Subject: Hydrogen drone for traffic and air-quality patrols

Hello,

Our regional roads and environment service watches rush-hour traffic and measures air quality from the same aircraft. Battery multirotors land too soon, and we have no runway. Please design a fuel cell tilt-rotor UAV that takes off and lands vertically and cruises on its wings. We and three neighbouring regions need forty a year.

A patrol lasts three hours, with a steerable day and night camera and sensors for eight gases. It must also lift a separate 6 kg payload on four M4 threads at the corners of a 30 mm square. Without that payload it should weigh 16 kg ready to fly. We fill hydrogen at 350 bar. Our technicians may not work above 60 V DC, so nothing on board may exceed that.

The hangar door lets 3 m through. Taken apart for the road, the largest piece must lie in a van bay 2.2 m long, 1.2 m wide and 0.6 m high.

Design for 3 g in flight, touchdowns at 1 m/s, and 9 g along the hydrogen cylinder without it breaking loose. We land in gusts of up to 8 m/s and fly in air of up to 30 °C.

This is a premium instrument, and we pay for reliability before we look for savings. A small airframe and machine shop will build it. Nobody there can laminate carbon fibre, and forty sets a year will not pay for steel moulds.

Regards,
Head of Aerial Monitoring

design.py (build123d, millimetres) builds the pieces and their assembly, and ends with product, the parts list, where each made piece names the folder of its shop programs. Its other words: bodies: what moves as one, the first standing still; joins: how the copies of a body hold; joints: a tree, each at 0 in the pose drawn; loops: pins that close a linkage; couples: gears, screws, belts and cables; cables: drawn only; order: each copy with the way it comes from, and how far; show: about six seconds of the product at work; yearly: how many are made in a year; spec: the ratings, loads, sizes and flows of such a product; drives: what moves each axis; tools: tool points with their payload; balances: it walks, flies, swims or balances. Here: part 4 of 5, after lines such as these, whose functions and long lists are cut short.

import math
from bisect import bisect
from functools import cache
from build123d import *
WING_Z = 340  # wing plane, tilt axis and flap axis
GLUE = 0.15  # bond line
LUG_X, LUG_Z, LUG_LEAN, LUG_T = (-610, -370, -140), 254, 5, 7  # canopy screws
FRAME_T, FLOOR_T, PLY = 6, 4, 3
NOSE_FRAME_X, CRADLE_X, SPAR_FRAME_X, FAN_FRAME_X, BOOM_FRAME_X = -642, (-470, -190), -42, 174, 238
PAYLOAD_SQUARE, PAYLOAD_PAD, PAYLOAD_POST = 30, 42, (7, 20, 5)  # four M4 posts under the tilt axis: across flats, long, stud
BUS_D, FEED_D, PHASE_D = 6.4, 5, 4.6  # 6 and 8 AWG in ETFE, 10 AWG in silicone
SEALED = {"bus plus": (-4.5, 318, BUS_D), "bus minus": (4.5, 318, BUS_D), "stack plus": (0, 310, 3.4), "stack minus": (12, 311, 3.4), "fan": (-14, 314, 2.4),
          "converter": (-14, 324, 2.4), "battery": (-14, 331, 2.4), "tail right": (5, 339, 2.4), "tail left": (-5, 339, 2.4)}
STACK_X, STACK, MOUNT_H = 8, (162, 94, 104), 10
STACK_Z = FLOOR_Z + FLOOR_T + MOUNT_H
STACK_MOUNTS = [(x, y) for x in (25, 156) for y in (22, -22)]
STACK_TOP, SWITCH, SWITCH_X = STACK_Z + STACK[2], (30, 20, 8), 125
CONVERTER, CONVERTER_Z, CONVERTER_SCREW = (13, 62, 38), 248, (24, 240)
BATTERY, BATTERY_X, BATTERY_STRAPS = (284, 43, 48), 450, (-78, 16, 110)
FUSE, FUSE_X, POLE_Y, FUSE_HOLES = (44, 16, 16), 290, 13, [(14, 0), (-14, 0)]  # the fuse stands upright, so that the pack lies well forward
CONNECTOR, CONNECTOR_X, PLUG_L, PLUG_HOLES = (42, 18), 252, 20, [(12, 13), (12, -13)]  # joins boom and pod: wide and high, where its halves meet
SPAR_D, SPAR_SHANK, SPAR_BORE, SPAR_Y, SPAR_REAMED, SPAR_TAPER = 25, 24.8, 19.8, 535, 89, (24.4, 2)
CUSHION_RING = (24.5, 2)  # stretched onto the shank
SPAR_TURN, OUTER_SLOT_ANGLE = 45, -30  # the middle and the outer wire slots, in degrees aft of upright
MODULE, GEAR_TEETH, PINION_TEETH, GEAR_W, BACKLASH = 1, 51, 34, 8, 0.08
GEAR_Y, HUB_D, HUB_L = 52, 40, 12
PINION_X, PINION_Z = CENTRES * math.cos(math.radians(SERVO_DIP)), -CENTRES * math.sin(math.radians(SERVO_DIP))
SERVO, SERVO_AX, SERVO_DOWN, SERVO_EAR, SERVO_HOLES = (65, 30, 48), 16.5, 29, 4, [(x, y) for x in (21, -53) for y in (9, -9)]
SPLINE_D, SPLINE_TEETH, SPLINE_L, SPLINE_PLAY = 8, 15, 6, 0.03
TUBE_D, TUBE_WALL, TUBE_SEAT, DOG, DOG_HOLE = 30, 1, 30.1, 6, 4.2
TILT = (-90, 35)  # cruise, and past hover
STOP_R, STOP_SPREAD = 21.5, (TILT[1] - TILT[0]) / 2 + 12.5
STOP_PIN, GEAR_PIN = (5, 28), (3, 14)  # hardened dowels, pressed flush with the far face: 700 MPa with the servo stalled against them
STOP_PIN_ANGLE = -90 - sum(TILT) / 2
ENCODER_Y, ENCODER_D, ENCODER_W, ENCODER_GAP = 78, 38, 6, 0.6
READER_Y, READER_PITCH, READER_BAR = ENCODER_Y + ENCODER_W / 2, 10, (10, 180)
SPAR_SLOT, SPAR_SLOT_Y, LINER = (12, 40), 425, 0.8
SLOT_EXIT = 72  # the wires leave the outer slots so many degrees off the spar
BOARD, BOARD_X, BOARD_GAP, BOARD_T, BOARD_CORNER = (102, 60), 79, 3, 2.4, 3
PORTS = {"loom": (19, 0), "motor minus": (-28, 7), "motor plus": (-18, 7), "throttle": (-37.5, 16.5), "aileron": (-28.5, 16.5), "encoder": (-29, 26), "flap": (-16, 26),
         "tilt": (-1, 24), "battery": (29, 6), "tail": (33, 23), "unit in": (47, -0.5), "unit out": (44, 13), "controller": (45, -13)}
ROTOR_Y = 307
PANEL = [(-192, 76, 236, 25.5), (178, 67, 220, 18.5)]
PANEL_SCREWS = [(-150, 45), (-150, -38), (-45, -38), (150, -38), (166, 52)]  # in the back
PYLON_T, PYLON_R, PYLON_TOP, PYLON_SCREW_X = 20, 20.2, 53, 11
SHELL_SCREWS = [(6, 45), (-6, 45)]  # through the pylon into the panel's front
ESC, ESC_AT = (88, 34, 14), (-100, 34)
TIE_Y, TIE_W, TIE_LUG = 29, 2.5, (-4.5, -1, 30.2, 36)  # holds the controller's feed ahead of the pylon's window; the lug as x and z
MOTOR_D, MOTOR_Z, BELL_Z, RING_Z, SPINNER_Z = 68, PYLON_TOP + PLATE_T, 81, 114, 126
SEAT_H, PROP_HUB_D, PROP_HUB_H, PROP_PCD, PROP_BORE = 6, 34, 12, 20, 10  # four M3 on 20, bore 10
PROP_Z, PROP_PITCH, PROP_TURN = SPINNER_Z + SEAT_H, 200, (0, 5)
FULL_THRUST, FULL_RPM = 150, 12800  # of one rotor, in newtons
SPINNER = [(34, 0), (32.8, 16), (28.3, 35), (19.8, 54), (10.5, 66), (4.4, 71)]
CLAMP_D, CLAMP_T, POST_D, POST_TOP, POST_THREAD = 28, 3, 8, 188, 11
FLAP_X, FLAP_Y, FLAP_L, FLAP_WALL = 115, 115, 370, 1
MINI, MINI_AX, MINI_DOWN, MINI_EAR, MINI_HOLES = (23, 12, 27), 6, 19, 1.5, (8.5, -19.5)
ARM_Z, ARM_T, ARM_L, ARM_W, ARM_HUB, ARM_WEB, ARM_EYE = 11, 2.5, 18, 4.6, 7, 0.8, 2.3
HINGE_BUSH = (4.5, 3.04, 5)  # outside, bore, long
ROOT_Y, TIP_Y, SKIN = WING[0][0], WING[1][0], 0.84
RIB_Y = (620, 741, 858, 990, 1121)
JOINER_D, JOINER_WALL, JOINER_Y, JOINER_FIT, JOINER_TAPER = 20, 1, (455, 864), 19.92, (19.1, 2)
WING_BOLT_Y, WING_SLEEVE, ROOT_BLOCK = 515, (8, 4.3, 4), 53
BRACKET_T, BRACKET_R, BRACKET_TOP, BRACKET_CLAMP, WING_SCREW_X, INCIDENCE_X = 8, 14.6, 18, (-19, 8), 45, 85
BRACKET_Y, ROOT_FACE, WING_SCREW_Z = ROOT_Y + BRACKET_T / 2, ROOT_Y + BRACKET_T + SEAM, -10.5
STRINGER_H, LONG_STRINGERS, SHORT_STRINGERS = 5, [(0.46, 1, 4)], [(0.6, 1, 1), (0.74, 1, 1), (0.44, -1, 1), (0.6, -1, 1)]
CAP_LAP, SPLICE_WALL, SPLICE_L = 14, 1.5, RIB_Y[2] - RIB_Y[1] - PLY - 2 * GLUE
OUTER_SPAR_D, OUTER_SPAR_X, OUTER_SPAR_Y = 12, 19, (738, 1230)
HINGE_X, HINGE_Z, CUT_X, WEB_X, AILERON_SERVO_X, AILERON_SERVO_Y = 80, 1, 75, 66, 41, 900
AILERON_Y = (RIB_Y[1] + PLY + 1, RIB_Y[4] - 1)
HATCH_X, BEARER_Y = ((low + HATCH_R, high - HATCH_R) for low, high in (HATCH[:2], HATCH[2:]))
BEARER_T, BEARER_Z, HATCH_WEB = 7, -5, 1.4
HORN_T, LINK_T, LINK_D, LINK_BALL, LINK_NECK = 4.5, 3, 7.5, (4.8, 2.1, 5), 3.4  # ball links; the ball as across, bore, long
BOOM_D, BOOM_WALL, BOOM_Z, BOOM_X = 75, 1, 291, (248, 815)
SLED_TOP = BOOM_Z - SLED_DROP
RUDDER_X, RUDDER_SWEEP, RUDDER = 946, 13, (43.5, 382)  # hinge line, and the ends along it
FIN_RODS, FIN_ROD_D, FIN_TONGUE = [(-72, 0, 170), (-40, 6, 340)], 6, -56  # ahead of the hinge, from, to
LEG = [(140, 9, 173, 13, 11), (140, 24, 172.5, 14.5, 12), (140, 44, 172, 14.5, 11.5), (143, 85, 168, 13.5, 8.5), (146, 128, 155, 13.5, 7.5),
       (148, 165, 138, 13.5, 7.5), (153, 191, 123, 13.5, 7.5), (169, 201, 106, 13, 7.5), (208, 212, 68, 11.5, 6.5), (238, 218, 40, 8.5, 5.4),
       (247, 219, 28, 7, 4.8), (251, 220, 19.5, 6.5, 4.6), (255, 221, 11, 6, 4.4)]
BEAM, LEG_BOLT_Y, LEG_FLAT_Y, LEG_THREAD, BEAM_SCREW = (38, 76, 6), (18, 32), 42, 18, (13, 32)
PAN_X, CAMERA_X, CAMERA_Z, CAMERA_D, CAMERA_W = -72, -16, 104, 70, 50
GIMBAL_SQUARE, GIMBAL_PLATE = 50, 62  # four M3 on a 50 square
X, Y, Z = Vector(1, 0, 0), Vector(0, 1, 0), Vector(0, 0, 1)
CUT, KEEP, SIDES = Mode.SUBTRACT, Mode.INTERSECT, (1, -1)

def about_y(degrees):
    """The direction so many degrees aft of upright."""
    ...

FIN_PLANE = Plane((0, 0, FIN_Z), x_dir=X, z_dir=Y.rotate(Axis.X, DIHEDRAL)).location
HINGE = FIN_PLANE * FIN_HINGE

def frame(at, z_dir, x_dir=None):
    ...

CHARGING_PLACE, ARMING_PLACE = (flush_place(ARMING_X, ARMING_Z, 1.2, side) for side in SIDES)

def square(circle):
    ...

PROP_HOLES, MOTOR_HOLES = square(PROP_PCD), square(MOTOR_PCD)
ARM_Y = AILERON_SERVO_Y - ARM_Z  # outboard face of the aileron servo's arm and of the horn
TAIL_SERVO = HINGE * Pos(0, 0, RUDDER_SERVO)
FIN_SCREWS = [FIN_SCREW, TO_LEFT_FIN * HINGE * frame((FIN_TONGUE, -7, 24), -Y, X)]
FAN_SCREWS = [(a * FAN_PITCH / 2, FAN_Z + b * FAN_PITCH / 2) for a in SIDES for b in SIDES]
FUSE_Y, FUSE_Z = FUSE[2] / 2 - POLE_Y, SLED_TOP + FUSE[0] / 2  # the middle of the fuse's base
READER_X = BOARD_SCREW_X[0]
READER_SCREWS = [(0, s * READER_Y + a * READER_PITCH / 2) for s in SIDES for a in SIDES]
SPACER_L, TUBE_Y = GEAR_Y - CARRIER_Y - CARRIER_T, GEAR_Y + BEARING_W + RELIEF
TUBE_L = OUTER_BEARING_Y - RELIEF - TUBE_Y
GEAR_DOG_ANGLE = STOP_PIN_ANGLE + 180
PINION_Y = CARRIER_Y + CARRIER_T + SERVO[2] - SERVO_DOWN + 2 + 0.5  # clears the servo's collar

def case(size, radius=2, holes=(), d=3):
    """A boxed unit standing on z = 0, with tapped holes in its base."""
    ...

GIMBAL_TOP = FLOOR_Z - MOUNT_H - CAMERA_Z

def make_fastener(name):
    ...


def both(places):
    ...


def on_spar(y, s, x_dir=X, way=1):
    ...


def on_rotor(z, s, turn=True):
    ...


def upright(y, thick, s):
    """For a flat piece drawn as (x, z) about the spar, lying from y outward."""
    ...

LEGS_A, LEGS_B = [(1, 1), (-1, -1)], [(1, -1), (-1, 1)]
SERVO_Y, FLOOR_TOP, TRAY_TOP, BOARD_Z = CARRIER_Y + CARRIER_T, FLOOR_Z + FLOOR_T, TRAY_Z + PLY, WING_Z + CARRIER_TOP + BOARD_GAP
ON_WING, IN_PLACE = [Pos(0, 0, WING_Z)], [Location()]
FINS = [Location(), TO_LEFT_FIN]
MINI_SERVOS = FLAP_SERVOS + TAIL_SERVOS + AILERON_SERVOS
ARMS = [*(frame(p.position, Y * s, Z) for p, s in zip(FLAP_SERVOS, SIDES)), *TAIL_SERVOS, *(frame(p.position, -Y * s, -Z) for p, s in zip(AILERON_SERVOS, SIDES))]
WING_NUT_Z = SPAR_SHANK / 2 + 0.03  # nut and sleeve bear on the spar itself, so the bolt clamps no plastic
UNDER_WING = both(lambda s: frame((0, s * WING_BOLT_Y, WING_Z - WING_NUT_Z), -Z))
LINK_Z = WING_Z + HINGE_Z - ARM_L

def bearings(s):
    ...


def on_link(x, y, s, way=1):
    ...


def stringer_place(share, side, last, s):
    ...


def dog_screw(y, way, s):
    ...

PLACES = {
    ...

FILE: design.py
    "Reader screw": [Pos(READER_X + x, y, BOARD_Z) for x, y in READER_SCREWS],
    # nacelles
    "Tilt gear": both(lambda s: on_spar(GEAR_Y, s, about_y(STOP_PIN_ANGLE))),
    "Gear pin": both(lambda s: on_spar(GEAR_Y, s, about_y(STOP_PIN_ANGLE)) * Pos(STOP_R, 0, GEAR_W - GEAR_PIN[1])),
    "Bearing inner ring": both(bearings), "Bearing outer ring": both(bearings),

    "Tilt tube": both(lambda s: on_spar(TUBE_Y, s, -Z)), "Encoder ring": both(lambda s: on_spar(ENCODER_Y, s)),
    "Dog screw": both(lambda s: [dog_screw(TUBE_Y + DOG, about_y(GEAR_DOG_ANGLE), s), dog_screw(TUBE_Y + TUBE_L - DOG, -Z, s)]),
    "Pylon": both(lambda s: on_spar(ROTOR_Y - PYLON_T / 2, s, -X * s)), "Motor plate": both(lambda s: on_rotor(PYLON_TOP, s, False)),
    "Plate screw": both(lambda s: [on_rotor(MOTOR_Z - 0.12, s, False) * Pos(a * PYLON_SCREW_X, 0, 0) for a in SIDES]),
    "Motor stator": both(lambda s: on_rotor(MOTOR_Z, s, False)), "Motor bell": both(lambda s: on_rotor(MOTOR_Z, s)),
    "Motor screw": both(lambda s: [frame((x, s * ROTOR_Y + y, WING_Z + PYLON_TOP), -Z) for x, y in MOTOR_HOLES]),
    "Inner panel rib": both(lambda s: upright(ROTOR_Y + PANEL[0][0], PLY, s)), "Outer panel rib": both(lambda s: upright(ROTOR_Y + PANEL[1][0] - PLY, PLY, s)),
    "Motor controller": both(lambda s: frame((0, s * (ROTOR_Y + ESC_AT[0]), WING_Z + ESC_AT[1]), X, Y)),
    "Controller screw": both(lambda s: [frame((2, s * (ROTOR_Y + ESC_AT[0]) + a * (ESC[0] / 2 + 4), WING_Z + ESC_AT[1]), X) for a in SIDES]),
    "Cable tie": both(lambda s: frame((0, s * (ROTOR_Y + TIE_Y), WING_Z), -Y, X)),
    "Shell insert": both(lambda s: [frame((-PYLON_R, s * ROTOR_Y + y, WING_Z + z), X) for y, z in SHELL_SCREWS]),
    "Shell screw": both(lambda s: [frame((PYLON_R, s * ROTOR_Y + y, WING_Z + z), X) for y, z in SHELL_SCREWS]),
    "Panel screw": both(lambda s: [frame((3, s * (ROTOR_Y + y), WING_Z + z), X) for y, z in PANEL_SCREWS]),
    "Backplate": both(lambda s: on_rotor(RING_Z, s)), "Propeller clamp": both(lambda s: on_rotor(PROP_Z + PROP_HUB_H, s)),
    "Propeller screw": both(lambda s: [on_rotor(PROP_Z + PROP_HUB_H + CLAMP_T, s) * Pos(x, y, 0) for x, y in PROP_HOLES]),
    "Spinner": both(lambda s: on_rotor(SPINNER_Z, s)), "Spinner screw": both(lambda s: on_rotor(SPINNER_Z + SPINNER[-1][1] - 4, s)),
    # mini servos: flaps, ailerons, ruddervators
    "Mini servo case": MINI_SERVOS, "Mini servo output": ARMS, "Servo arm": ARMS, "Spline screw": [p * Pos(0, 0, ARM_Z + ARM_WEB) for p in ARMS],
    "Mini servo screw": [p * Pos(x, 0, MINI_EAR) for p in MINI_SERVOS for x in MINI_HOLES],
    "Eye screw": [p * frame((ARM_L, 0, ARM_Z), -Z) for p in ARMS[:4]],
    # outer wings
    **{f"Wing rib {letter}": both(lambda s: upright(y, PLY, s)) for letter, y in zip("ABCDE", RIB_Y)},
    "Rear web": both(lambda s: frame((WEB_X + PLY * (s < 0), s * (RIB_Y[1] + PLY), WING_Z), X * s, Y * s)),
    "Wing joiner": both(lambda s: on_spar(JOINER_Y[0], s)), "Outer spar": both(lambda s: Pos(OUTER_SPAR_X, 0, HINGE_Z) * on_spar(OUTER_SPAR_Y[0], s)),
    "Wing sleeve": UNDER_WING, "Wing bolt": [p * Pos(0, 0, WING_SLEEVE[2]) for p in UNDER_WING], "Wing nut": both(lambda s: Pos(0, s * WING_BOLT_Y, WING_Z + WING_NUT_Z)),
    "Wing screw": both(lambda s: frame((WING_SCREW_X, s * BRACKET_Y, WING_Z + WING_SCREW_Z), -Z)),
    "Incidence pin": both(lambda s: Pos(INCIDENCE_X, 0, 0) * on_spar(ROOT_FACE - BRACKET_T, s)),
    "Wing socket": both(lambda s: on_spar(JOINER_Y[0], s)), "Wing plug": both(lambda s: on_spar(JOINER_Y[0], s)),
    "Long stringer": both(lambda s: [stringer_place(*row, s) for row in LONG_STRINGERS]), "Short stringer": both(lambda s: [stringer_place(*row, s) for row in SHORT_STRINGERS]),
    "Spar cap": both(lambda s: frame((-s * PLY / 2, 0, WING_Z), X * s, Y * s)), "Spar splice": both(lambda s: upright(RIB_Y[1] + PLY + GLUE, SPLICE_L, s)),
    "Hatch bearer": both(lambda s: [upright(y - BEARER_T / 2, BEARER_T, s) for y in BEARER_Y]),
    "Hatch screw": both(lambda s: [frame((x, s * y, WING_Z + BEARER_Z - HATCH_WEB), -Z) for y in BEARER_Y for x in HATCH_X]),
    "Flap pin": both(lambda s: Pos(FLAP_X, 0, 0) * on_spar(ROOT_Y - 12, s)),
    "Aileron pin": both(lambda s: [Pos(HINGE_X, 0, HINGE_Z) * on_spar(y, s, X, way) for y, way in ((RIB_Y[1] + 14, -1), (RIB_Y[4] + PLY - 14, 1))]),
    "Aileron bush": both(lambda s: [Pos(HINGE_X, 0, HINGE_Z) * on_spar(y - way * HINGE_BUSH[2], s, X, way) for y, way in zip(AILERON_Y, (-1, 1))]),
    "Pushrod": both(lambda s: on_link(AILERON_SERVO_X, ARM_Y + LINK_BALL[2] / 2, s)), "Link ball": both(lambda s: [on_link(x, ARM_Y, s) for x in (AILERON_SERVO_X, HINGE_X)]),
    "Arm screw": both(lambda s: on_link(AILERON_SERVO_X, ARM_Y + LINK_BALL[2], s)), "Horn screw": both(lambda s: on_link(HINGE_X, ARM_Y + LINK_BALL[2], s)),
    "Link nut": both(lambda s: [on_link(x, ARM_Y - thick, s, -1) for x, thick in ((AILERON_SERVO_X, ARM_T), (HINGE_X, HORN_T))]),
    # tail
    "Boom": [Pos(BOOM_X[0], 0, BOOM_Z)], "Fin": [turn * FIN_PLANE for turn in FINS], "Fin tip": [turn * FIN_PLANE for turn in FINS], "Fin screw": FIN_SCREWS,
    "Ruddervator": [turn * HINGE * Pos(0, 0, RUDDER[0]) for turn in FINS], "Ruddervator pin": [turn * HINGE * Pos(0, 0, RUDDER[1] - 10) for turn in FINS],
    "Ruddervator bush": [turn * HINGE * Pos(0, 0, RUDDER[1] - HINGE_BUSH[2]) for turn in FINS],
    **{name: [turn * HINGE * Pos(x, 0, start + 0.5) for turn in FINS] for name, (x, start, _) in zip(("Front fin rod", "Rear fin rod"), FIN_RODS)},
}
WORDS = dict(zip(SIDES, ("right", "left")))
for s, word in WORDS.items():
    PLACES |= {f"{name} {word}": ON_WING for name in ("Upper skin", "Lower skin", "Root rib", "Wing tip", "Servo hatch", "Inner nose strip", "Outer nose strip")}
    PLACES |= {f"Panel front {word}": [on_rotor(0, s, False)], f"Panel back {word}": [on_rotor(0, s, False)], f"Propeller {word}": [on_rotor(PROP_Z, s)],
               f"Flap {word}": [Pos(FLAP_X, s * FLAP_Y, WING_Z)], f"Aileron {word}": [Pos(HINGE_X, 0, HINGE_Z) * on_spar(AILERON_Y[0], s)]}

FASTENERS = {
    "Lug insert": "INSERT M3x6", "Tray nut": "ISO4032 M3", "Tray screw": "ISO7380 M3x12", "Beam washer": "ISO7089 M4", "Spline screw": "ISO4762 M2x5",
    "Hatch screw": "TAPPING 2.2x6.5", "Fuse screw": "ISO7380 M3x8", "Deck insert": "INSERT M3x6", "Sled insert": "INSERT M5x8", "Canopy screw": "ISO7380 M3x8", "Cover screw": "ISO4762 M3x8",
    "Beam screw": "ISO7380 M4x10", "Leg bolt": "ISO4762 M5x16", "Foot pin": "ISO2338 2x14", "Valve screw": "ISO7380 M4x12", "Buffer screw": "ISO7380 M3x8",
    "Fan screw": "ISO7380 M4x40", "Converter nut": "ISO4032 M4", "Converter screw": "ISO7380 M4x30", "Boom bolt": "ISO7380 M5x16", "Board screw": "ISO4762 M3x12",
    "Sensor screw": "ISO7380 M3x16", "Sensor nut": "ISO10511 M3", "Clamp screw": "ISO4762 M4x20", "Carrier washer": "ISO7089 M4", "Carrier bolt": "ISO4762 M4x16",
    "Shell insert": "INSERT M3x6", "Tilt servo screw": "ISO4762 M4x12", "Pinion washer": "ISO7089 M4", "Pinion screw": "ISO7380 M4x8", "Collar screw": "ISO4026 M4x5",
    "Reader screw": "ISO4762 M2x8", "Shell screw": "ISO4762 M3x45", "Dog screw": "ISO4026 M4x6", "Plate screw": "ISO10642 M4x12", "Motor screw": "ISO4762 M4x10",
    "Controller screw": "TAPPING 2.9x9.5", "Panel screw": "TAPPING 2.9x13", "Propeller screw": "ISO4762 M3x30", "Spinner screw": "ISO4762 M3x12",
    "Mini servo screw": "TAPPING 2.2x6.5", "Wing bolt": "ISO7380 M4x35", "Flap pin": "ISO2338 4x20", "Aileron pin": "ISO2338 3x14", "Arm screw": "ISO4762 M2x10",
    "Horn screw": "ISO4762 M2x12", "Fin screw": "TAPPING 2.9x9.5", "Ruddervator pin": "ISO2338 3x20", "Wing nut": "ISO10511 M4", "Wing screw": "ISO4762 M3x12",
    "Incidence pin": "ISO2338 4x20", "Carrier dowel": "ISO2338 3x12", "Bracket dowel": "ISO2338 3x8", "Bracket screw": "ISO4762 M3x16", "Tie bolt": "ISO4762 M4x90",
    "Eye screw": "TAPPING 2.2x9.5", "Link nut": "ISO4032 M2", "Fork screw": "ISO7380 M4x10", "Keel insert": "INSERT M3x6", "Sled screw": "ISO7380 M3x8"}
# Boxed units: what is bought, size, grams
BOXED = {
    "Battery": ("lithium polymer stick pack 14S 4 Ah 75C with protection board, balancer, thermistor, current gauge and CAN lead", BATTERY, 1540),
    "Load switch": ("solid-state load switch 60 V 40 A with voltage and current sensing, open without its 12 V input", SWITCH, 15),
    "Autopilot": ("autopilot with two inertial units, barometer and 16 outputs, 5 V 2.5 W", (68, 44, 16), 75),
    "Telemetry radio": ("telemetry radio 900 MHz, 5 V 1 W", (55, 28, 12), 25), "Video transmitter": ("digital video transmitter, 12 V 4 W", (55, 28, 14), 50),
    "Receiver": ("radio control receiver with motor cut channel, 5 V", (16, 20, 8), 8), "Airspeed sensor": ("airspeed sensor, 5 V", (16, 16, 10), 8),
    "Rangefinder": ("laser rangefinder, 5 V", (18, 35, 20), 12), "Leak sensor": ("hydrogen leak sensor, 5 V", (16, 20, 10), 8),
    "Servo regulator": ("step-down regulator 8.4 V 20 A, input up to 80 V", (56, 26, 9), 45),
    "Cell controller": ("fuel cell controller with CAN and 12 V outputs for fan, valves and load switch, input up to 80 V", (56, 26, 9), 35)}


def placed(name, shape=None):
    if shape is None:
        shape = make_fastener(FASTENERS[name]) if name in FASTENERS else case(BOXED[name][1])
    return [shape.moved(place) for place in PLACES[name]]


# ---------------------------------------------------------------- the product's lists

def each(*names):
    return [f"{name}-{k + 1}" for name in names for k in range(len(PLACES[name]))]


def of_side(s, *names):
    """The copies on one side. A name that ends in a space is a handed piece."""
    halves = [[f"{name}{WORDS[s]}-1"] if name.endswith(" ") else each(name)[(s < 0) * len(PLACES[name]) // 2:][:len(PLACES[name]) // 2] for name in names]
    return [copy for half in halves for copy in half]


def one(s, name):
    return of_side(s, name)[0]


def mini(part, use, s):
    name = {"arm": "Servo arm", "screw": "Spline screw", "eye": "Eye screw"}.get(part, f"Mini servo {part}")
    return f"{name}-{2 * ('flap', 'ruddervator', 'aileron').index(use) + 1 + (s < 0)}"


def mini_moving(use, s):
    return [mini(part, use, s) for part in ("output", "arm", "screw", "eye") if (part, use) != ("eye", "aileron")]


def mini_screws(use, s):
    k = int(mini("case", use, s).rpartition("-")[2])
    return [f"Mini servo screw-{2 * k - 1}", f"Mini servo screw-{2 * k}"]


def listed(v):
    return [round(c, 4) + 0 for c in v]


def z_of(copy):
    name, _, k = copy.rpartition("-")
    return Plane(PLACES[name][int(k) - 1]).z_dir


def put(copies, way, travel=60):
    return {"put": [copies] if isinstance(copies, str) else copies, "from": listed(way), "travel": travel}


def drive_in(copies, travel=20):
    """Each along its own axis."""
    ways = {}
    for copy in copies:
        ways.setdefault(tuple(listed(z_of(copy))), []).append(copy)
    return [put(same, way, travel) for way, same in ways.items()]


def aside(name, steps, way, travel):
    return [{"group": name, "steps": steps}, put("@" + name, way, travel)]


def made(material, finish, *names):
    return {name: {"folder": name.lower().replace(" ", "_"), "material": material, "finish": finish} for name in names}


def handed(*names):
    return [f"{name} {word}" for name in names for word in WORDS.values()]


def unit(name, material, finish, grams, **more):
    return {"bought": name, "material": material, "finish": finish, "grams": grams, **more}


def tapped(d, places, depth, z=0, male=False):
    pitch = {2: 0.4, 3: 0.5, 4: 0.7, 5: 0.8, 18: 1.5}[d]
    return [{"male": male, "d": d, "pitch": pitch, "from": [x, y, z], "to": [x, y, z + depth]} for x, y in places]


BLACK, SILVER, GREY = "#151517 paint", "#c6c8ca paint", "#a9abad paint"
MOTOR = "brushless outrunner motor 6045, 270 KV, 58 V 145 A, shaft 10"
PROPELLER = f"carbon propeller 16 x 8, high-speed lay-up, thrust {FULL_THRUST} N at {FULL_RPM} rpm"
TILT_SERVO = "brushless servo 65 x 30, steel gears, 270 deg, 8.4 V, 7 N m"
MINI_SERVO = "mini servo 23 x 12, steel gears, 8.4 V, 0.9 N m"
GIMBAL = "three-axis camera gimbal with direct-drive brushless motors and encoders, daylight, night and infrared, 12 V 5 W"
ENCODER = "magnetic encoder ring and reader 38, bore 30, absolute 12 bit"
ARMING_NAME = "anti-spark arming socket QS10-S with loop plug, 180 A, 300 A peak"
PUSHROD = "M2 pushrod with two 4.8 ball links, 39 between centres"
DRAWER = "of a blind-mate drawer connector with floating contacts, two poles 200 A, 300 A peak, and eight signal pins"

PIECES = {
    **made("PC", BLACK, "Hull", "Canopy"), **made("PC", SILVER, *handed("Upper skin", "Lower skin")),
    **made("PA12", BLACK, "Canopy hoop", "Deck", "Rear cover", "Boom collar", "Tail cone", "Spinner", "Foot A", "Foot B", *handed("Flap", "Root rib")),
    **made("PA12", "#1f62b8 paint", "Nose cap"), **made("PA12", "#3c3d40 paint", "Fin", "Fin tip", "Ruddervator"),
    **made("PA12", SILVER, "Saddle", *handed("Wing tip", "Aileron", "Servo hatch")), **made("PA12", GREY, *handed("Panel front", "Panel back")),
    **made("PA12", "white plastic", "Canopy lug", "Battery sled", "Slot liner", "Hatch bearer", "Spar splice", *handed("Inner nose strip", "Outer nose strip")),
    **made("plywood", "plywood", "Nose frame", "Front cradle", "Rear cradle", "Spar frame", "Fan frame", "Boom frame", "Longeron", "Nose tray", "Tank floor",
           "Keel floor", "Tray rail", "Rear web", "Long stringer", "Short stringer", "Spar cap", *(f"Wing rib {letter}" for letter in "ABCDE")),
    **made("plywood", BLACK, "Inner panel rib", "Outer panel rib"), **made("rubber EPDM", "black rubber", "Sole", "Tank pad", "Fan seal"),
    **made("aluminium A356", "#1c1c1e paint", "Leg A", "Leg B"), **made("aluminium 6061-T6", BLACK, "Boom"),
    **made("aluminium 6061-T6", "aluminium", "Pylon", "Motor plate", "Backplate", "Propeller clamp", "Spar spacer", "Spar collar", "Tilt tube", "Neck fork", "Reader bar"),
    **made("aluminium 7075-T6", "black anodised", "Flap bracket"), **made("stainless steel 316", "stainless steel", "Relief pipe"),
    **made("aluminium 7075-T6", "aluminium", "Leg frame", "Carrier side", "Centre spar", "Wing joiner"),
    **made("alloy steel 42CrMo4", "blackened steel", "Tilt gear", "Tilt pinion"), **made("FR4", "green", "Power board", "Sensor board"),
    **{name: {"bought": size} for name, size in FASTENERS.items()},
    **{name: unit(what, "plastic", "dark grey plastic", grams) for name, (what, _, grams) in BOXED.items()},
    **{name: unit(f"hardened dowel pin {d} m6 x {length}, steel, ISO 8734", "hardened steel, 60 HRC", "ground steel", grams)
       for name, (d, length), grams in (("Stop pin", STOP_PIN, 4.3), ("Gear pin", GEAR_PIN, 0.8))},
    "Bearing inner ring": {"bought": "BEARING 6805"}, "Bearing outer ring": {"bought": "BEARING 6805"}, "Cushion ring": {"bought": f"ORING {CUSHION_RING[0]}x{CUSHION_RING[1]}"},
    "Motor stator": unit(MOTOR, "copper on silicon steel", "copper", 575, threads=tapped(4, MOTOR_HOLES, 7)),
    "Motor bell": unit(MOTOR, "aluminium and steel", "black anodised", 330, threads=tapped(3, PROP_HOLES, -11, SPINNER_Z - MOTOR_Z)),
    "Propeller right": unit(f"{PROPELLER}, anticlockwise", "carbon fibre", "black plastic", 48),
    "Propeller left": unit(f"{PROPELLER}, clockwise", "carbon fibre", "black plastic", 48),
    "Motor controller": unit("sensorless brushless motor controller 160 A for up to 80 V, with speed and current limits, input capacitors and heat plate", "aluminium", "black anodised", 125),
    "Tilt servo case": unit(TILT_SERVO, "aluminium", "red anodised", 165),
    "Tilt servo output": unit(TILT_SERVO, "steel", "steel", 5, threads=tapped(4, [(0, 0)], -10, SERVO[2] - SERVO_DOWN + 2 + SPLINE_L)),
    "Mini servo case": unit(MINI_SERVO, "aluminium", "red anodised", 19),
    "Mini servo output": unit(MINI_SERVO, "steel", "steel", 1, threads=tapped(2, [(0, 0)], -5.5, ARM_Z)),
    "Servo arm": unit("aluminium arm 18 for a 5 mm spline", "aluminium", "aluminium", 0.8),
    "Pushrod": unit(PUSHROD, "steel and PA6", "black plastic", 1.5), "Link ball": unit(PUSHROD, "brass", "brass", 0.4),
    **{name: unit("plain bush 3 x 4.5 x 5, plastic", "PA6", "grey plastic", 0.1) for name in ("Aileron bush", "Ruddervator bush")},
    "Wing sleeve": unit("aluminium spacer 8 x 4.3 x 4", "aluminium", "aluminium", 0.4), "Tie tube": unit("aluminium spacer 8 x 4.3 x 64", "aluminium", "aluminium", 6),
    "Carrier bush": unit("aluminium spacer 16 x 4.3 x 6", "aluminium", "aluminium", 3),
    "Wing socket": unit("round three-pole spring contact socket, 3 A", "PA6", "black plastic", 3), "Wing plug": unit("round three-pole contact plug, 3 A", "PA6", "black plastic", 3),
    "Boom socket": unit(f"socket {DRAWER}", "PA6", "black plastic", 26), "Boom plug": unit(f"plug {DRAWER}", "PA6", "black plastic", 34, threads=tapped(3, PLUG_HOLES, 8)),
    "Charging socket": unit("charging socket XT60 with cap and 10 A fuse", "PA6", "black plastic", 6),
    "Payload post": unit("male-female hexagon standoff M4 x 20 + 5, 7 across flats, aluminium", "aluminium", "black anodised", 2,
                         threads=tapped(4, [(0, 0)], -PAYLOAD_POST[2], 0, True) + tapped(4, [(0, 0)], -10, PAYLOAD_POST[1])),
    "Encoder ring": unit(ENCODER, "steel", "steel", 16), "Encoder reader": unit(ENCODER, "FR4", "black plastic", 2, threads=tapped(2, [(0, s * READER_PITCH / 2) for s in SIDES], -6)),
    "Outer spar": unit("carbon fibre tube 12 x 10, 492 long", "carbon fibre", "black plastic", 27),
    "Front fin rod": unit("carbon fibre tube 6 x 4, 169 long", "carbon fibre", "black plastic", 4),
    "Rear fin rod": unit("carbon fibre tube 6 x 4, 333 long", "carbon fibre", "black plastic", 8),
    "Tank": unit("hydrogen cylinder 7 L 350 bar, carbon wound, neck M18 x 1.5", "carbon fibre", "dark grey plastic", 3200, threads=tapped(18, [(0, 0)], -24)),
    "Regulator": unit("350 bar cylinder valve with thermal relief, pressure sensor, 0.5 bar regulator and normally closed solenoid 12 V 1 W", "aluminium", "aluminium", 285,
                      threads=tapped(18, [(0, 0)], -18, 0, True)),
    "Gas coupling": unit("self-sealing quick coupling with latch clip, for 6 mm hydrogen tube", "stainless steel", "steel", 15),
    "Relief cap": unit("blow-out rain plug for a 6 mm bore", "rubber", "black rubber", 0.2),
    "Gas valve": unit("hydrogen solenoid valve, normally closed, 12 V 1 W, for 6 mm tube", "stainless steel", "steel", 35, threads=tapped(4, [(6, 0), (-6, 0)], 8)),
    "Stack": unit("air-cooled PEM fuel cell stack 800 W, 36 V, with temperature sensor", "graphite", "grey plastic", 1150,
                  threads=[*tapped(3, [(x - STACK_X, y) for x, y in STACK_MOUNTS], 8),
                           *({"male": False, "d": 4, "pitch": 0.7, "from": [STACK[0], y, z - STACK_Z], "to": [STACK[0] - 10, y, z - STACK_Z]} for y, z in FAN_SCREWS)]),
    "Fan": unit("axial fan 80 x 80 x 32, 12 V 10 W, 147 m3/h, 360 Pa", "plastic", "black plastic", 130),  # 90 m3/h through stack and vents: the air leaves 29 K warmer
    "Converter": unit("one-way boost converter 36 V to 57 V, 850 W, quarter brick, with current limit set by CAN and 20 A output fuse", "aluminium", "aluminium", 100),
    "Heat sink": unit("extruded heat sink 58 x 37 x 15 for a quarter brick, with thermal foil", "aluminium", "black anodised", 38),
    "Main fuse": unit("bolt-down fuse 70 V 300 A in a covered holder", "PA6", "black plastic", 30, threads=tapped(3, FUSE_HOLES, 8)),
    "Cable tie": unit("cable tie 2.5 x 100, nylon, 80 N", "PA6", "white plastic", 0.3, flexible=True),
    "Cable bush": unit("rubber cable bush 12 x 9 x 6", "rubber", "black rubber", 0.4),
    "Rubber buffer": unit("rubber buffer mount 9 x 10 M3, stud and tapped hole", "rubber", "black rubber", 2, threads=tapped(3, [(0, 0)], 5) + tapped(3, [(0, 0)], 5, MOUNT_H, True)),
    "Tank strap": unit("hook and loop strap 20 x 600", "fabric", "black fabric", 10, flexible=True),
    "Battery strap": unit("hook and loop strap 20 x 220", "fabric", "black fabric", 4, flexible=True),
    "Arming socket": unit(ARMING_NAME, "PA6", "black plastic", 13), "Arming plug": unit(ARMING_NAME, "PA6", "black plastic", 16),
    "Board spacer": unit("nylon spacer 6 x 3.2 x 3", "PA6", "white plastic", 0.1), "Sensor spacer": unit("nylon spacer 6 x 3.2 x 5", "PA6", "white plastic", 0.1),
    "Gas sensor": unit("digital air-quality sensor cell 20 x 16.6, 5 V, I2C", "plastic", "blue plastic", 6),
    "Sensor socket": unit("four-pin socket for a 20 mm sensor", "plastic", "black plastic", 1),
    "Aerial": unit("satellite positioning aerial with compass, 5 V", "plastic", "black plastic", 35),
    "Gimbal base": unit(GIMBAL, "aluminium", "black anodised", 70, threads=tapped(3, square(GIMBAL_SQUARE * math.sqrt(2)), -6, GIMBAL_TOP)),
    "Gimbal arm": unit(GIMBAL, "aluminium", "black anodised", 60), "Gimbal yoke": unit(GIMBAL, "aluminium", "black anodised", 60),
    "Gimbal camera": unit(GIMBAL, "plastic", "#202022 plastic", 170),
}

BODIES, JOINTS, DRIVES, COUPLES, LOOPS = {"frame": ["Hull-1"]}, [], [], [], []


def axis(name, on, copies, at, way, span=None, by=None, rated=0, peak=0, speed=0):
    BODIES[name] = copies
    JOINTS.append({"name": name, "type": "hinge", "on": on, "moves": name, "at": listed(at), "axis": listed(way), **({"range": list(span)} if span else {})})
    if by:
        DRIVES.append({"joint": name, "by": by, "rated": rated, "peak": peak, "speed": speed})


for s, word in WORDS.items():
    tilt, hinge = f"tilt {word}", Plane(FINS[s < 0] * HINGE)
    # 7 N m and 60 degrees in 0.2 s at the servo, through 34 : 51 with 3% lost; the stop pins meet 2 degrees beyond each end
    axis(tilt, "frame", of_side(s, "Tilt gear", "Gear pin", "Bearing outer ring", "Tilt tube", "Encoder ring", "Dog screw", "Pylon", "Motor plate", "Plate screw", "Motor stator",
                                "Motor screw", "Inner panel rib", "Outer panel rib", "Panel front ", "Panel back ", "Panel screw", "Shell insert", "Shell screw",
                                "Motor controller", "Controller screw", "Cable tie"),
         (0, s * ROTOR_Y, WING_Z), Y, TILT, of_side(s, "Tilt servo case", "Tilt servo output"), 3.4, 10.1, 200)
    axis(f"pinion {word}", "frame", of_side(s, "Tilt pinion", "Tilt servo output", "Pinion washer", "Pinion screw"), (PINION_X, s * PINION_Y, WING_Z + PINION_Z), Y)
    COUPLES.append({"follows": f"pinion {word}", "drive": tilt, "ratio": -GEAR_TEETH / PINION_TEETH, "between": of_side(s, "Tilt pinion", "Tilt gear")})
    # 105 A rated, 145 A peak; the controller limits the speed to that of full thrust
    axis(f"rotor {word}", tilt, of_side(s, "Motor bell", "Backplate", "Propeller ", "Propeller clamp", "Propeller screw", "Spinner", "Spinner screw"),
         (0, s * ROTOR_Y, WING_Z + RING_Z), Z * s, None, of_side(s, "Motor stator", "Motor bell"), 3.6, 5, FULL_RPM * 6)
    axis(f"flap {word}", "frame", [one(s, "Flap "), *mini_moving("flap", s)], (FLAP_X, s * ROTOR_Y, WING_Z), Y, TILT,
         [mini("case", "flap", s), mini("output", "flap", s)], 0.3, 0.9, 400)
    at_arm, at_horn = zip(of_side(s, "Link ball"), of_side(s, "Link nut"), of_side(s, "Arm screw", "Horn screw"))
    axis(f"aileron {word}", "frame", [*of_side(s, "Aileron ", "Aileron bush"), *at_horn], (HINGE_X, s * ARM_Y, WING_Z + HINGE_Z), Y, (-20, 20),
         [mini("case", "aileron", s), mini("output", "aileron", s)], 0.3, 0.9, 400)
    axis(f"pushrod {word}", f"aileron {word}", of_side(s, "Pushrod"), (HINGE_X, s * (ARM_Y + 1), LINK_Z), Y)
    axis(f"servo arm {word}", "frame", [*mini_moving("aileron", s), *at_arm], (AILERON_SERVO_X, s * ARM_Y, WING_Z + HINGE_Z), Y)
    LOOPS.append({"between": [f"pushrod {word}", f"servo arm {word}"], "at": [AILERON_SERVO_X, s * (ARM_Y + 1), LINK_Z], "axis": listed(Y)})
    axis(f"ruddervator {word}", "frame", [*of_side(s, "Ruddervator", "Ruddervator bush"), *mini_moving("ruddervator", s)],
         hinge.origin + hinge.z_dir * RUDDER[0], hinge.z_dir, (-25, 25), [mini("case", "ruddervator", s), mini("output", "ruddervator", s)], 0.3, 0.9, 400)
axis("gimbal pan", "frame", each("Gimbal arm"), (PAN_X, 0, CAMERA_Z + 49), Z, (-170, 170), each("Gimbal base", "Gimbal arm"), 0.05, 0.1, 90)
axis("gimbal roll", "gimbal pan", each("Gimbal yoke"), (PAN_X + 36, 0, CAMERA_Z), X, (-30, 30), each("Gimbal arm", "Gimbal yoke"), 0.05, 0.1, 90)
axis("gimbal pitch", "gimbal roll", each("Gimbal camera"), (PAN_X + CAMERA_X, 0, CAMERA_Z), Y, (-100, 20), each("Gimbal yoke", "Gimbal camera"), 0.05, 0.1, 90)


def joined(how, copies, *others):
    return [[copy, other, how] for copy in copies for other in others]


def paired(how, copies, others):
    return [[a, b, how] for a, b in zip(copies, others)]


FRAMES = ("Nose frame", "Front cradle", "Rear cradle", "Spar frame", "Fan frame")
JOINS = [
    *joined("glue", each(*FRAMES, "Boom frame", "Longeron", "Tray rail", "Tank floor", "Keel floor", "Nose cap", "Deck", "Boom collar"), "Hull-1"),
    *joined("glue", each("Longeron"), *each(*FRAMES, "Boom frame", "Deck")), *joined("glue", each("Spar frame", "Fan frame", "Boom frame"), "Deck-1"),
    *joined("glue", each("Rear cradle", "Spar frame", "Fan frame"), "Keel floor-1"), *joined("glue", each("Front cradle", "Rear cradle"), "Tank floor-1"),
    ["Boom collar-1", "Boom frame-1", "glue"], ["Canopy hoop-1", "Canopy-1", "glue"], ["Tail cone-1", "Boom-1", "glue"],
    *paired("glue", each("Canopy lug"), each("Longeron") * len(LUG_X)), *paired("press", each("Lug insert"), each("Canopy lug")),
    *joined("press", each("Deck insert"), "Deck-1"), *joined("press", each("Sled insert", "Keel insert"), "Battery sled-1"),
    *paired("glue", each("Foot A", "Foot B"), each("Leg A", "Leg B")), *paired("glue", each("Sole"), each("Foot A", "Foot B")),
    *paired("press", each("Foot pin"), each("Leg A", "Leg B")), *paired("glue", each("Tank pad"), each("Front cradle", "Rear cradle")),
    *joined("tie", each("Tank strap"), "Tank-1", "Tank floor-1"), *joined("tie", each("Battery strap"), "Battery sled-1", "Battery-1"),
    ["Relief pipe-1", "Regulator-1", "crimp"], ["Relief cap-1", "Relief pipe-1", "press"], ["Gas coupling-1", "Regulator-1", "clamp"],
    *joined("glue", each("Carrier bush"), "Spar frame-1"),  # with epoxy
    *joined("glue", each("Fan seal", "Tie tube"), "Fan frame-1"), *joined("glue", each("Boom frame", "Boom collar"), "Boom socket-1"),
    # the small units sit on foam tape
    *joined("glue", each("Autopilot", "Aerial", "Telemetry radio", "Video transmitter", "Receiver", "Airspeed sensor", "Rangefinder"), "Nose tray-1"),
    *paired("glue", each("Servo regulator", "Cell controller", "Leak sensor", "Load switch"), each("Carrier side", "Spar frame", "Stack")),
    *joined("glue", each("Arming socket", "Charging socket"), "Deck-1"),
    *joined("solder", each("Sensor socket"), "Sensor board-1"), *paired("press", each("Gas sensor"), each("Sensor socket")),
    *joined("glue", each("Slot liner"), "Centre spar-1"),  # with silicone, which peels off for a change of bearings
    *paired("glue", each("Tray nut"), sorted(each("Tray rail") * 2)), *joined("glue", each("Tray rail"), "Nose frame-1"),
    *joined("glue", each("Spar spacer"), "Centre spar-1"), *joined("press", each("Cushion ring"), "Centre spar-1"), ["Deck-1", "Boom collar-1", "glue"],
    *joined("glue", each("Keel floor", "Rear cradle", "Fan frame", "Cable bush"), "Leg frame-1"), *joined("glue", each("Converter nut"), "Boom frame-1"),
    # thread lock
    *paired("glue", each("Leg bolt"), [leg for leg in ("Leg A-1", "Leg B-1", "Leg B-2", "Leg A-2") for _ in LEG_BOLT_Y]),
    *paired("glue", each("Carrier bolt", "Tie bolt", "Clamp screw"), each("Carrier side") * 3), *paired("glue", each("Spline screw"), each("Mini servo output")),
    *joined("glue", each("Fan screw"), "Stack-1"), *joined("glue", each("Payload post"), "Leg frame-1"),
    *paired("glue", each("Boom bolt", "Sled screw", "Fork screw"), each("Sled insert", "Keel insert", "Neck fork")),
]
for s in SIDES:
    ribs, skins, tube = of_side(s, *(f"Wing rib {letter}" for letter in "ABCDE")), of_side(s, "Upper skin ", "Lower skin "), one(s, "Tilt tube")
    stringers = of_side(s, "Long stringer", "Short stringer")
    JOINS += [
        *joined("press", of_side(s, "Stop pin", "Carrier dowel"), one(s, "Carrier side")), [one(s, "Gear pin"), one(s, "Tilt gear"), "press"],
        *paired("press", of_side(s, "Bearing outer ring"), of_side(s, "Tilt gear", "Pylon")),
        *joined("glue", of_side(s, "Tilt gear", "Pylon", "Encoder ring"), tube),
        *joined("glue", of_side(s, "Inner panel rib", "Outer panel rib"), one(s, "Panel front ")),
        *joined("press", of_side(s, "Shell insert"), one(s, "Panel front ")), [one(s, "Cable tie"), one(s, "Panel front "), "tie"],
        *joined("glue", [*ribs, *of_side(s, "Root rib ", "Wing tip ", "Rear web")], *skins), [*skins, "glue"],
        *joined("glue", of_side(s, "Hatch bearer"), *of_side(s, "Outer spar", "Rear web")),
        *joined("glue", of_side(s, "Inner nose strip ", "Outer nose strip "), *skins), *joined("glue", of_side(s, "Spar splice"), *of_side(s, "Wing joiner", "Outer spar")),
        *paired("glue", stringers, [skins[side < 0] for _, side, _ in LONG_STRINGERS + SHORT_STRINGERS]), *joined("glue", stringers, one(s, "Root rib "), *ribs[:2]),
        *joined("glue", stringers[:1], *ribs[2:]), *joined("glue", of_side(s, "Spar cap"), skins[0], one(s, "Wing joiner")),
        *joined("glue", of_side(s, "Wing nut", "Wing sleeve", "Incidence pin"), one(s, "Root rib ")),
        [one(s, "Wing socket"), "Centre spar-1", "glue"], [one(s, "Wing plug"), one(s, "Wing joiner"), "glue"],
        *joined("glue", of_side(s, "Aileron bush"), one(s, "Aileron ")), [one(s, "Ruddervator bush"), one(s, "Ruddervator"), "glue"],
        *joined("glue", [one(s, "Root rib "), *ribs[:3]], one(s, "Wing joiner")), *joined("glue", [*ribs[1:], one(s, "Wing tip ")], one(s, "Outer spar")),
        *joined("press", of_side(s, "Flap pin", "Bracket dowel"), one(s, "Flap bracket")), *paired("glue", of_side(s, "Aileron pin"), ribs[1::3]),
        *joined("glue", of_side(s, "Front fin rod", "Rear fin rod", "Fin tip", "Ruddervator pin"), one(s, "Fin")),
        # thread lock
        *paired("glue", of_side(s, "Dog screw", "Spinner screw", "Arm screw", "Horn screw"), of_side(s, "Tilt gear", "Pylon", "Propeller clamp", "Link nut")),
        *joined("glue", of_side(s, "Wing screw", "Bracket screw"), one(s, "Flap bracket")),
        *(join for screws, part in (("Propeller screw", "Motor bell"), ("Motor screw", "Motor stator"), ("Plate screw", "Pylon"), ("Pinion screw", "Tilt servo output"),
                                    ("Tilt servo screw", "Carrier side"), ("Collar screw", "Spar collar")) for join in joined("glue", of_side(s, screws), one(s, part))),
        *paired("glue", of_side(s, "Shell screw"), of_side(s, "Shell insert")),
    ]


def nacelle_steps(s):
    out = Y * s
    inner, outer = zip(of_side(s, "Bearing inner ring"), of_side(s, "Bearing outer ring"))
    return aside(f"nacelle {WORDS[s]}", [
        {"put": of_side(s, "Pylon")}, put(one(s, "Motor plate"), Z), *drive_in(of_side(s, "Plate screw")), put(of_side(s, "Motor stator", "Motor bell"), Z),
        *drive_in(of_side(s, "Motor screw"), 12), put(list(outer), out), put(one(s, "Tilt tube"), -out),
        put(one(s, "Encoder ring"), -out), put(one(s, "Tilt gear"), -out), *drive_in(of_side(s, "Dog screw")), put(list(inner), -out), put(one(s, "Gear pin"), -out),
    ], out, SPAR_Y)


def tilt_drive_steps(s):
    out = Y * s
    return [*drive_in(of_side(s, "Stop pin"), 30), put(of_side(s, "Tilt servo case", "Tilt servo output"), out), *drive_in(of_side(s, "Tilt servo screw")),
            put(one(s, "Tilt pinion"), out), put(one(s, "Pinion washer"), out), put(one(s, "Pinion screw"), out), put(one(s, "Spar spacer"), out, SPAR_Y),
            *nacelle_steps(s), put(one(s, "Cushion ring"), out, 250), put(one(s, "Spar collar"), out, 250), *drive_in(of_side(s, "Collar screw"))]


def servo_steps(use, s):
    return [put([mini("case", use, s), mini("output", use, s)], z_of(mini("case", use, s)), 45), *drive_in(mini_screws(use, s)),
            *drive_in([mini("arm", use, s)], 10), *drive_in([mini("screw", use, s)], 10)]


def wing_steps(s):
    out, word = Y * s, WORDS[s]
    a, b, c, d, e = of_side(s, *(f"Wing rib {letter}" for letter in "ABCDE"))
    servo = [{"put": [mini("case", "aileron", s), mini("output", "aileron", s)]}, *(put(mini(part, "aileron", s), -out, 10) for part in ("arm", "screw"))]
    hatch = [{"put": of_side(s, "Servo hatch ")}, *aside(f"aileron servo {word}", servo, Z, 40), *drive_in(mini_screws("aileron", s), 10)]
    front = [{"put": of_side(s, "Panel front ")}, *drive_in(of_side(s, "Shell insert")), put(one(s, "Inner panel rib"), -out), put(one(s, "Outer panel rib"), out)]
    bearers, stringers = of_side(s, "Hatch bearer"), zip(of_side(s, "Long stringer", "Short stringer"), LONG_STRINGERS + SHORT_STRINGERS)
    return [
        *drive_in([f"Slot liner-{2 + (s < 0)}"], 10), put(one(s, "Wing socket"), out, 100),
        *aside(f"panel front {word}", front, -X, 80), *drive_in(of_side(s, "Shell screw"), 50),
        put(one(s, "Motor controller"), X), *drive_in(of_side(s, "Controller screw")), {"put": of_side(s, "Cable tie"), "in_place": "tied"},
        put(one(s, "Panel back "), X, 60), *drive_in(of_side(s, "Panel screw"), 30),
        *servo_steps("flap", s), put(one(s, "Flap "), out, 20), *drive_in([mini("eye", "flap", s)], 12),
        *aside(f"flap bracket {word}", [{"put": of_side(s, "Flap bracket")}, put(one(s, "Flap pin"), -out)], out, 60),
        *drive_in(of_side(s, "Bracket dowel")), *drive_in(of_side(s, "Bracket screw")),
        *aside(f"outer wing {word}", [
            {"put": of_side(s, "Root rib ")}, *drive_in(of_side(s, "Wing nut", "Wing sleeve")), put(one(s, "Incidence pin"), -out), put(one(s, "Wing joiner"), out, 100),
            put(one(s, "Wing plug"), -out), put(a, out, 260), put(b, out, 140), put(one(s, "Spar splice"), out, 140), put(c, out),
            put(one(s, "Outer spar"), out, 140), put(bearers[0], out, 360), put(bearers[1], out, 320), put(d, out, 260), put(e, out, 130), put(one(s, "Rear web"), X, 100),
            put(one(s, "Spar cap"), Z), *(put(copy, Z * side) for copy, (_, side, _) in stringers), *(put(copy, -X) for copy in of_side(s, "Inner nose strip ", "Outer nose strip ")),
            *aside(f"aileron {word}", [{"put": of_side(s, "Aileron ")}, *drive_in(of_side(s, "Aileron bush"))], X, 100),
            *drive_in(of_side(s, "Aileron pin")), put(one(s, "Wing tip "), out), put(one(s, "Lower skin "), -Z), put(one(s, "Upper skin "), Z),
            *aside(f"hatch {word}", hatch, -Z, 40), *drive_in(of_side(s, "Hatch screw")),
            put(of_side(s, "Pushrod", "Link ball"), -Z), *drive_in(of_side(s, "Arm screw", "Horn screw"), 15), *drive_in(of_side(s, "Link nut"), 10)], out, 100),
        *drive_in(of_side(s, "Wing bolt", "Wing screw"), 40)]


def fin_steps(s):
    along = z_of(one(s, "Ruddervator"))
    fin = [{"put": of_side(s, "Fin")}, put(of_side(s, "Front fin rod", "Rear fin rod"), -along, 340), put(one(s, "Ruddervator pin"), -along, 15),
           put(one(s, "Fin tip"), along, 20)]
    rudder = [{"put": of_side(s, "Ruddervator")}, *drive_in(of_side(s, "Ruddervator bush"))]
    return [*servo_steps("ruddervator", s), *aside(f"ruddervator {WORDS[s]}", rudder, along, 20), *drive_in([mini("eye", "ruddervator", s)], 100),
            *aside(f"fin {WORDS[s]}", fin, along, 380), *drive_in(of_side(s, "Fin screw"))]

def leg_steps(k, leg, foot):
    down = Vector(*((a - b) * s for a, b, s in zip(LEG[-1], LEG[-3], (*(LEGS_A + LEGS_B)[k - 1], 1))))
    steps = [{"put": [leg]}, put(foot, down.normalized(), 30), *drive_in([f"Foot pin-{k}"]), put(f"Sole-{k}", -Z)]
    return aside(f"leg {k}", steps, -Z, 60)


def rotor_steps(s):
    return [*(put(copy, Z, 80) for copy in of_side(s, "Backplate", "Propeller ", "Propeller clamp")), *drive_in(of_side(s, "Propeller screw"), 40),
            put(one(s, "Spinner"), Z, 80), *drive_in(of_side(s, "Spinner screw"))]


BUFFERS, BUFFER_SCREWS = each("Rubber buffer"), each("Buffer screw")
ORDER = [
    {"put": ["Hull-1"]},
    *aside("framework", [
        {"put": ["Keel floor-1"]}, put("Leg frame-1", -Z), put("Cable bush-1", -Z), *drive_in(each("Beam washer")), *drive_in(each("Beam screw")),
        put("Spar frame-1", Z), put(each("Carrier bush"), -X), put("Fan frame-1", X), put("Fan seal-1", X), put(each("Tie tube"), X), put("Leak sensor-1", -X),
        put("Rear cradle-1", -X), put("Tank floor-1", -X), put("Front cradle-1", -X), put(each("Tank pad"), Z, 100),
        put("Longeron-1", Y), put("Longeron-2", -Y), put("Nose frame-1", -X),
        put(each("Tray rail"), -X), *drive_in(each("Tray nut")),
        *(step for k, lug in enumerate(each("Canopy lug")) for step in aside(f"lug {k + 1}", [{"put": [lug]}, *drive_in([f"Lug insert-{k + 1}"])], Z, 60)),
    ], Z, 150),
    *(step for k, pair in enumerate(zip(each("Leg A", "Leg B"), each("Foot A", "Foot B"))) for step in leg_steps(k + 1, *pair)), *drive_in(each("Leg bolt"), 30),
    *aside("gimbal", [{"put": each("Gimbal base", "Gimbal arm", "Gimbal yoke", "Gimbal camera")}, put(BUFFERS[4:], Z)], -Z, 60), *drive_in(BUFFER_SCREWS[4:]),
    *drive_in(each("Payload post"), 30), put("Nose cap-1", Z),
    {"group": "deck", "steps": [{"put": ["Deck-1"]}, *drive_in(each("Deck insert", "Charging socket")), put(each("Arming socket", "Arming plug"), z_of("Arming plug-1"), 30)]},
    {"put": ["@deck"], "path": [[8, 0, 10], [0, 0, 160]]},
    *aside("boom wall", [{"put": ["Boom frame-1"]}, *drive_in(each("Converter nut"))], (X + Z).normalized(), 120), put("Boom collar-1", X, 100), put("Boom socket-1", X, 100),
    # the pod is bonded; what follows is screwed or strapped to it
    *({"put": each(name), "path": [[-130, 0, 0], [0, 0, 200]]} for name in ("Converter", "Heat sink", "Converter screw")),
    {"group": "fuel cell", "steps": [{"put": ["Stack-1"]}, put(BUFFERS[:4], -Z), put("Load switch-1", Z), put("Fan-1", X), *drive_in(each("Fan screw"), 50)]},
    {"put": ["@fuel cell"], "path": [[0, 0, 0.5], [-42.5, 0, 0], [0, 0, 220]]}, *drive_in(BUFFER_SCREWS[:4], 40),
    put(each("Gas valve"), Z, 200), *drive_in(each("Valve screw")),
    *aside("wing centre", [
        {"put": ["Centre spar-1"]}, *(put(one(s, "Carrier side"), Y * s, SPAR_Y) for s in SIDES), *drive_in(each("Carrier dowel")), *drive_in(each("Clamp screw"), 30),
        put(each("Servo regulator", "Cell controller"), Z), *(step for s in SIDES for step in tilt_drive_steps(s)), *drive_in(each("Slot liner")[:1], 10)], Z, 150),
    *drive_in(each("Carrier washer"), 10), *drive_in(each("Carrier bolt")), *drive_in(each("Tie bolt"), 170),
    *aside("readers", [{"put": ["Reader bar-1"]}, put(each("Encoder reader"), -Z), *drive_in(each("Reader screw"))], Z, 60),
    put(each("Board spacer"), Z), put("Power board-1", Z), *drive_in(each("Board screw")),
    *(step for s in SIDES for step in wing_steps(s)),
    *aside("tail boom", [
        {"put": ["Boom-1"]}, *aside("tail", [{"put": ["Tail cone-1"]}, *(step for s in SIDES for step in fin_steps(s))], X, 60),
        *aside("battery pack", [{"put": ["Battery sled-1"]}, *drive_in(each("Sled insert", "Keel insert")), put(each("Battery", "Main fuse", "Boom plug"), Z),
                                *drive_in(each("Fuse screw")), {"put": each("Battery strap"), "in_place": "wound"}], -X, 400), *drive_in(each("Sled screw")),
    ], X, 100), *drive_in(each("Boom bolt"), 60),
    *aside("nose equipment", [
        {"put": ["Nose tray-1"]}, put(each("Sensor spacer"), -Z), *aside("air sensors", [{"put": ["Sensor board-1"]}, put(each("Sensor socket"), -Z), put(each("Gas sensor"), -Z)], -Z, 60),
        *drive_in(each("Sensor screw")), *drive_in(each("Sensor nut")), put("Rangefinder-1", -Z),
        put(each("Autopilot", "Aerial", "Telemetry radio", "Video transmitter", "Receiver", "Airspeed sensor"), Z)], Z, 80), *drive_in(each("Tray screw")),
    {"group": "cylinder", "steps": [{"put": ["Tank-1"]}, put("Regulator-1", X), put("Relief pipe-1", Z), put("Relief cap-1", Z)]},
    {"put": ["@cylinder"], "path": [[-45, 0, 0], [0, 0, 220]]}, put("Neck fork-1", Z, 140), *drive_in(each("Fork screw")), *drive_in(each("Gas coupling"), 12),
    {"put": each("Tank strap"), "in_place": "wound"},
    put("Saddle-1", Z, 80), put("Rear cover-1", Z, 80), *drive_in(each("Cover screw"), 60),
    *aside("canopy", [{"put": ["Canopy-1"]}, put("Canopy hoop-1", -Z)], Z, 160), *drive_in(each("Canopy screw")),
    *(step for s in SIDES for step in rotor_steps(s)),
]


def wire(d, colour, *stops, s=1):
    """A stop is x, y, z, and may go on with its direction and its body; s = -1 gives the left side's."""
    points = [Vector(stop[:3]) for stop in stops]
    runs = [(b - a).normalized() for a, b in zip(points, points[1:])]
    ways = [stop[3] if len(stop) > 3 else a + b for stop, a, b in zip(stops, runs[:1] + runs, runs + runs[-1:])]
    bodies = [f"{stop[4]} {WORDS[s]}" if len(stop) > 4 else "frame" for stop in stops]
    return {"d": d, "finish": f"{colour} rubber",
            "through": [[body, *(listed(Vector(v.X, s * v.Y, v.Z)) for v in (point, way.normalized()))] for body, point, way in zip(bodies, points, ways)]}


def port(name, above, way, s=1, dx=0, dy=0):
    """A stop at one of the power board's ports, so far above its underside."""
    return BOARD_X + PORTS[name][0] + dx, s * (PORTS[name][1] + dy), BOARD_Z + above, way


def in_spar(y, out, across, way=Y):
    """A stop by its height toward the spar's middle slot."""
    return *(Vector(0, y, WING_Z) + about_y(SPAR_TURN) * out + about_y(SPAR_TURN - 90) * across), way


def at_slot(y, out, across, way=Y):
    """The same by an outer slot, from its middle."""
    return *(Vector(0, SPAR_SLOT_Y + y, WING_Z) + about_y(OUTER_SLOT_ANGLE) * out + about_y(OUTER_SLOT_ANGLE + 90) * across), way


def turn_back(y, low, radius, across, crown):
    """Out of the spar on the slot's centre line, and inboard over an arch that stands in the panel's nose and swings with it."""
    rise, run = math.sin(math.radians(SLOT_EXIT)), math.cos(math.radians(SLOT_EXIT))
    return [at_slot(y, low, across), at_slot(y + radius * rise, low + radius * (1 - run), 0, Y * run + about_y(OUTER_SLOT_ANGLE) * rise),
            (*(Vector(crown) + Z * WING_Z), -Y, "tilt")]


def sealed(name, way=X):
    return FAN_FRAME_X + FRAME_T, *SEALED[name][:2], way


def socket_pin(y, up=0, way=X):
    """A terminal on the boom socket's front."""
    return BOOM_FRAME_X, y, POLE_Z + up, way


def tail_leads(s):
    servo = Plane((FINS[s < 0] * TAIL_SERVO * Pos(-12, 0, -16.5)))
    down = servo.y_dir * s
    end = [(*(servo.origin + down * (MINI[1] / 2 + 12) - X * 10), X), (*(servo.origin + down * MINI[1] / 2), -down)]
    return [wire(2.4, "orange", port("tail", 8, Z, s), (120, s * 15, 371, X - Y * s * 0.5), (156, s * 6, 358), sealed(f"tail {WORDS[s]}"), (204, s * 5, 327), (228, s * 5, 295, -Z),
                 socket_pin(s * 5, 5)),
            wire(2.4, "orange", (PLUG_END - 6, s * 13, SLED_TOP + CONNECTOR[1], Z), (284, s * 11, 321, X), (640, s * 11, 321, X), (840, s * 22, 291, X), *end)]


def tied(x, z):
    """Through the cable tie and the pylon's window, and down to the motor controller."""
    return [(x, y, z + rise, -Y, "tilt") for y, rise in ((ROTOR_Y + TIE_Y + 5, 6), (ROTOR_Y - PYLON_T / 2, 6), (ESC_END + 12, 0), (ESC_END, 0))]


def arming(up):
    """A terminal on the back of the arming socket."""
    return (ARMING_PLACE * Pos(0, up, -16)).position


def unit_lead(d, name, x, y):
    """From a plug on the power board's rear edge down to the servo regulator or the cell controller."""
    return wire(d, "red", port(name, 5, X, dx=4), port(name, 5, X, dx=10), (x, y, 335, -Z))


INTO_SLOT, AHEAD = -about_y(SPAR_TURN), Vector(-1, 0, 0)
ESC_END, PLUG_END, PACK_END = ROTOR_Y + ESC_AT[0] + ESC[0] / 2, CONNECTOR_X + PLUG_L, BATTERY_X - BATTERY[0] / 2
POLE_Z, CONVERTER_TOP = SLED_TOP + CONNECTOR[1] / 2, CONVERTER_Z + CONVERTER[2] / 2
FUSE_IN = 2 * FUSE_Z - POLE_Z  # the fuse's upper terminal
# 58 V bus: a 14S pack (300 A), through the 300 A main fuse, the boom's connector and the arming plug, to the power board, in 6 AWG.
#   The stack (36 V 22 A) feeds the pack's side of the plug through the load switch and the converter (57 V 13.3 A, fused at 20 A), in 12 AWG.
#   Pulling the plug cuts every drive and the cell controller: the load switch opens, and the cylinder's solenoid falls shut
#   The pack balances itself, and reports cells, current, charge and temperature by CAN; the cell controller holds its charge to 4 A, and to none above 45 C.
#   On the ground it is charged in place, through the socket in the pod's right side
# 8.4 V 20 A: the servo regulator, fed from the bus through 5 A, to the power board's eight servo sockets
# 5 V 2 x 0.6 A (autopilot and encoders 0.55 A; radios, aerial, airspeed sensor and rangefinder 0.5 A): modules on the power board behind the flight fuse
# 12 V 2 x 0.6 A (gimbal; video transmitter) and 5 V 0.6 A (sensor board 0.3 A): modules behind the payload fuse. All five go through the nose loom
# 12 V 1.5 A for fan, gas valves and load switch: the cell controller, fed from the bus through 2 A
# Rotor motors (145 A peak): a 160 A controller in each panel, fed in 8 AWG through the spar with its throttle lead; three 10 AWG phases
# Tilt (6 A), flap, aileron and ruddervator servos (1.5 A) hold their own drivers: a lead each from the power board, pulses from the autopilot by the nose loom
# Tilt encoders: a lead each to the power board. Gimbal motors and encoders: its own driver, one cable to the video transmitter
# Fan, valves, load switch, converter, pack, and leak, pressure and stack temperature sensors: a lead each to the cell controller.
#   On a leak, overheating or shutdown it opens the load switch first, then shuts the gas and runs the fan on
# Receiver (with the radio motor cut), radio, aerial, airspeed sensor, rangefinder and sensor board: a lead each to the autopilot
CABLES = [
    # on the sled
    wire(BUS_D, "red", (PACK_END, -POLE_Y, FUSE_IN), (FUSE_X + FUSE[1] / 2, -POLE_Y, FUSE_IN)), wire(BUS_D, "red", (FUSE_X - FUSE[1] / 2, -POLE_Y, POLE_Z), (PLUG_END, -POLE_Y, POLE_Z)),
    wire(BUS_D, "black", (PACK_END, POLE_Y, POLE_Z), (PLUG_END, POLE_Y, POLE_Z)), wire(2.4, "grey", (PACK_END, 3, POLE_Z), (PLUG_END, 3, POLE_Z)),
    # bus
    wire(BUS_D, "red", (*arming(-7), Y + Z * 0.5), socket_pin(-POLE_Y)),
    wire(BUS_D, "red", (*arming(7), Y + Z * 0.4), (208, -10, 304), sealed("bus plus", AHEAD), (136, -5, 324, AHEAD + Z * 0.2), port("battery", 0, Z, -1)),
    wire(BUS_D, "black", socket_pin(POLE_Y, 0, AHEAD), (212, 12, 300), sealed("bus minus", AHEAD), (136, 5, 324, AHEAD + Z * 0.2), port("battery", 0, Z)),
    wire(4, "red", (*(CHARGING_PLACE * Pos(0, 4, -14)).position, Z * 0.5 - Y), socket_pin(18, 5.5)),
    # stack, load switch and converter
    wire(3.4, "red", (92, 0, STACK_TOP, X + Z * 0.6), (SWITCH_X - SWITCH[0] / 2, 0, STACK_TOP + 4, X)),
    wire(3.4, "red", (SWITCH_X + SWITCH[0] / 2, 0, STACK_TOP + 4, X), sealed("stack plus"), (213, 1, 296), (227, 2, CONVERTER_TOP, -Z)),
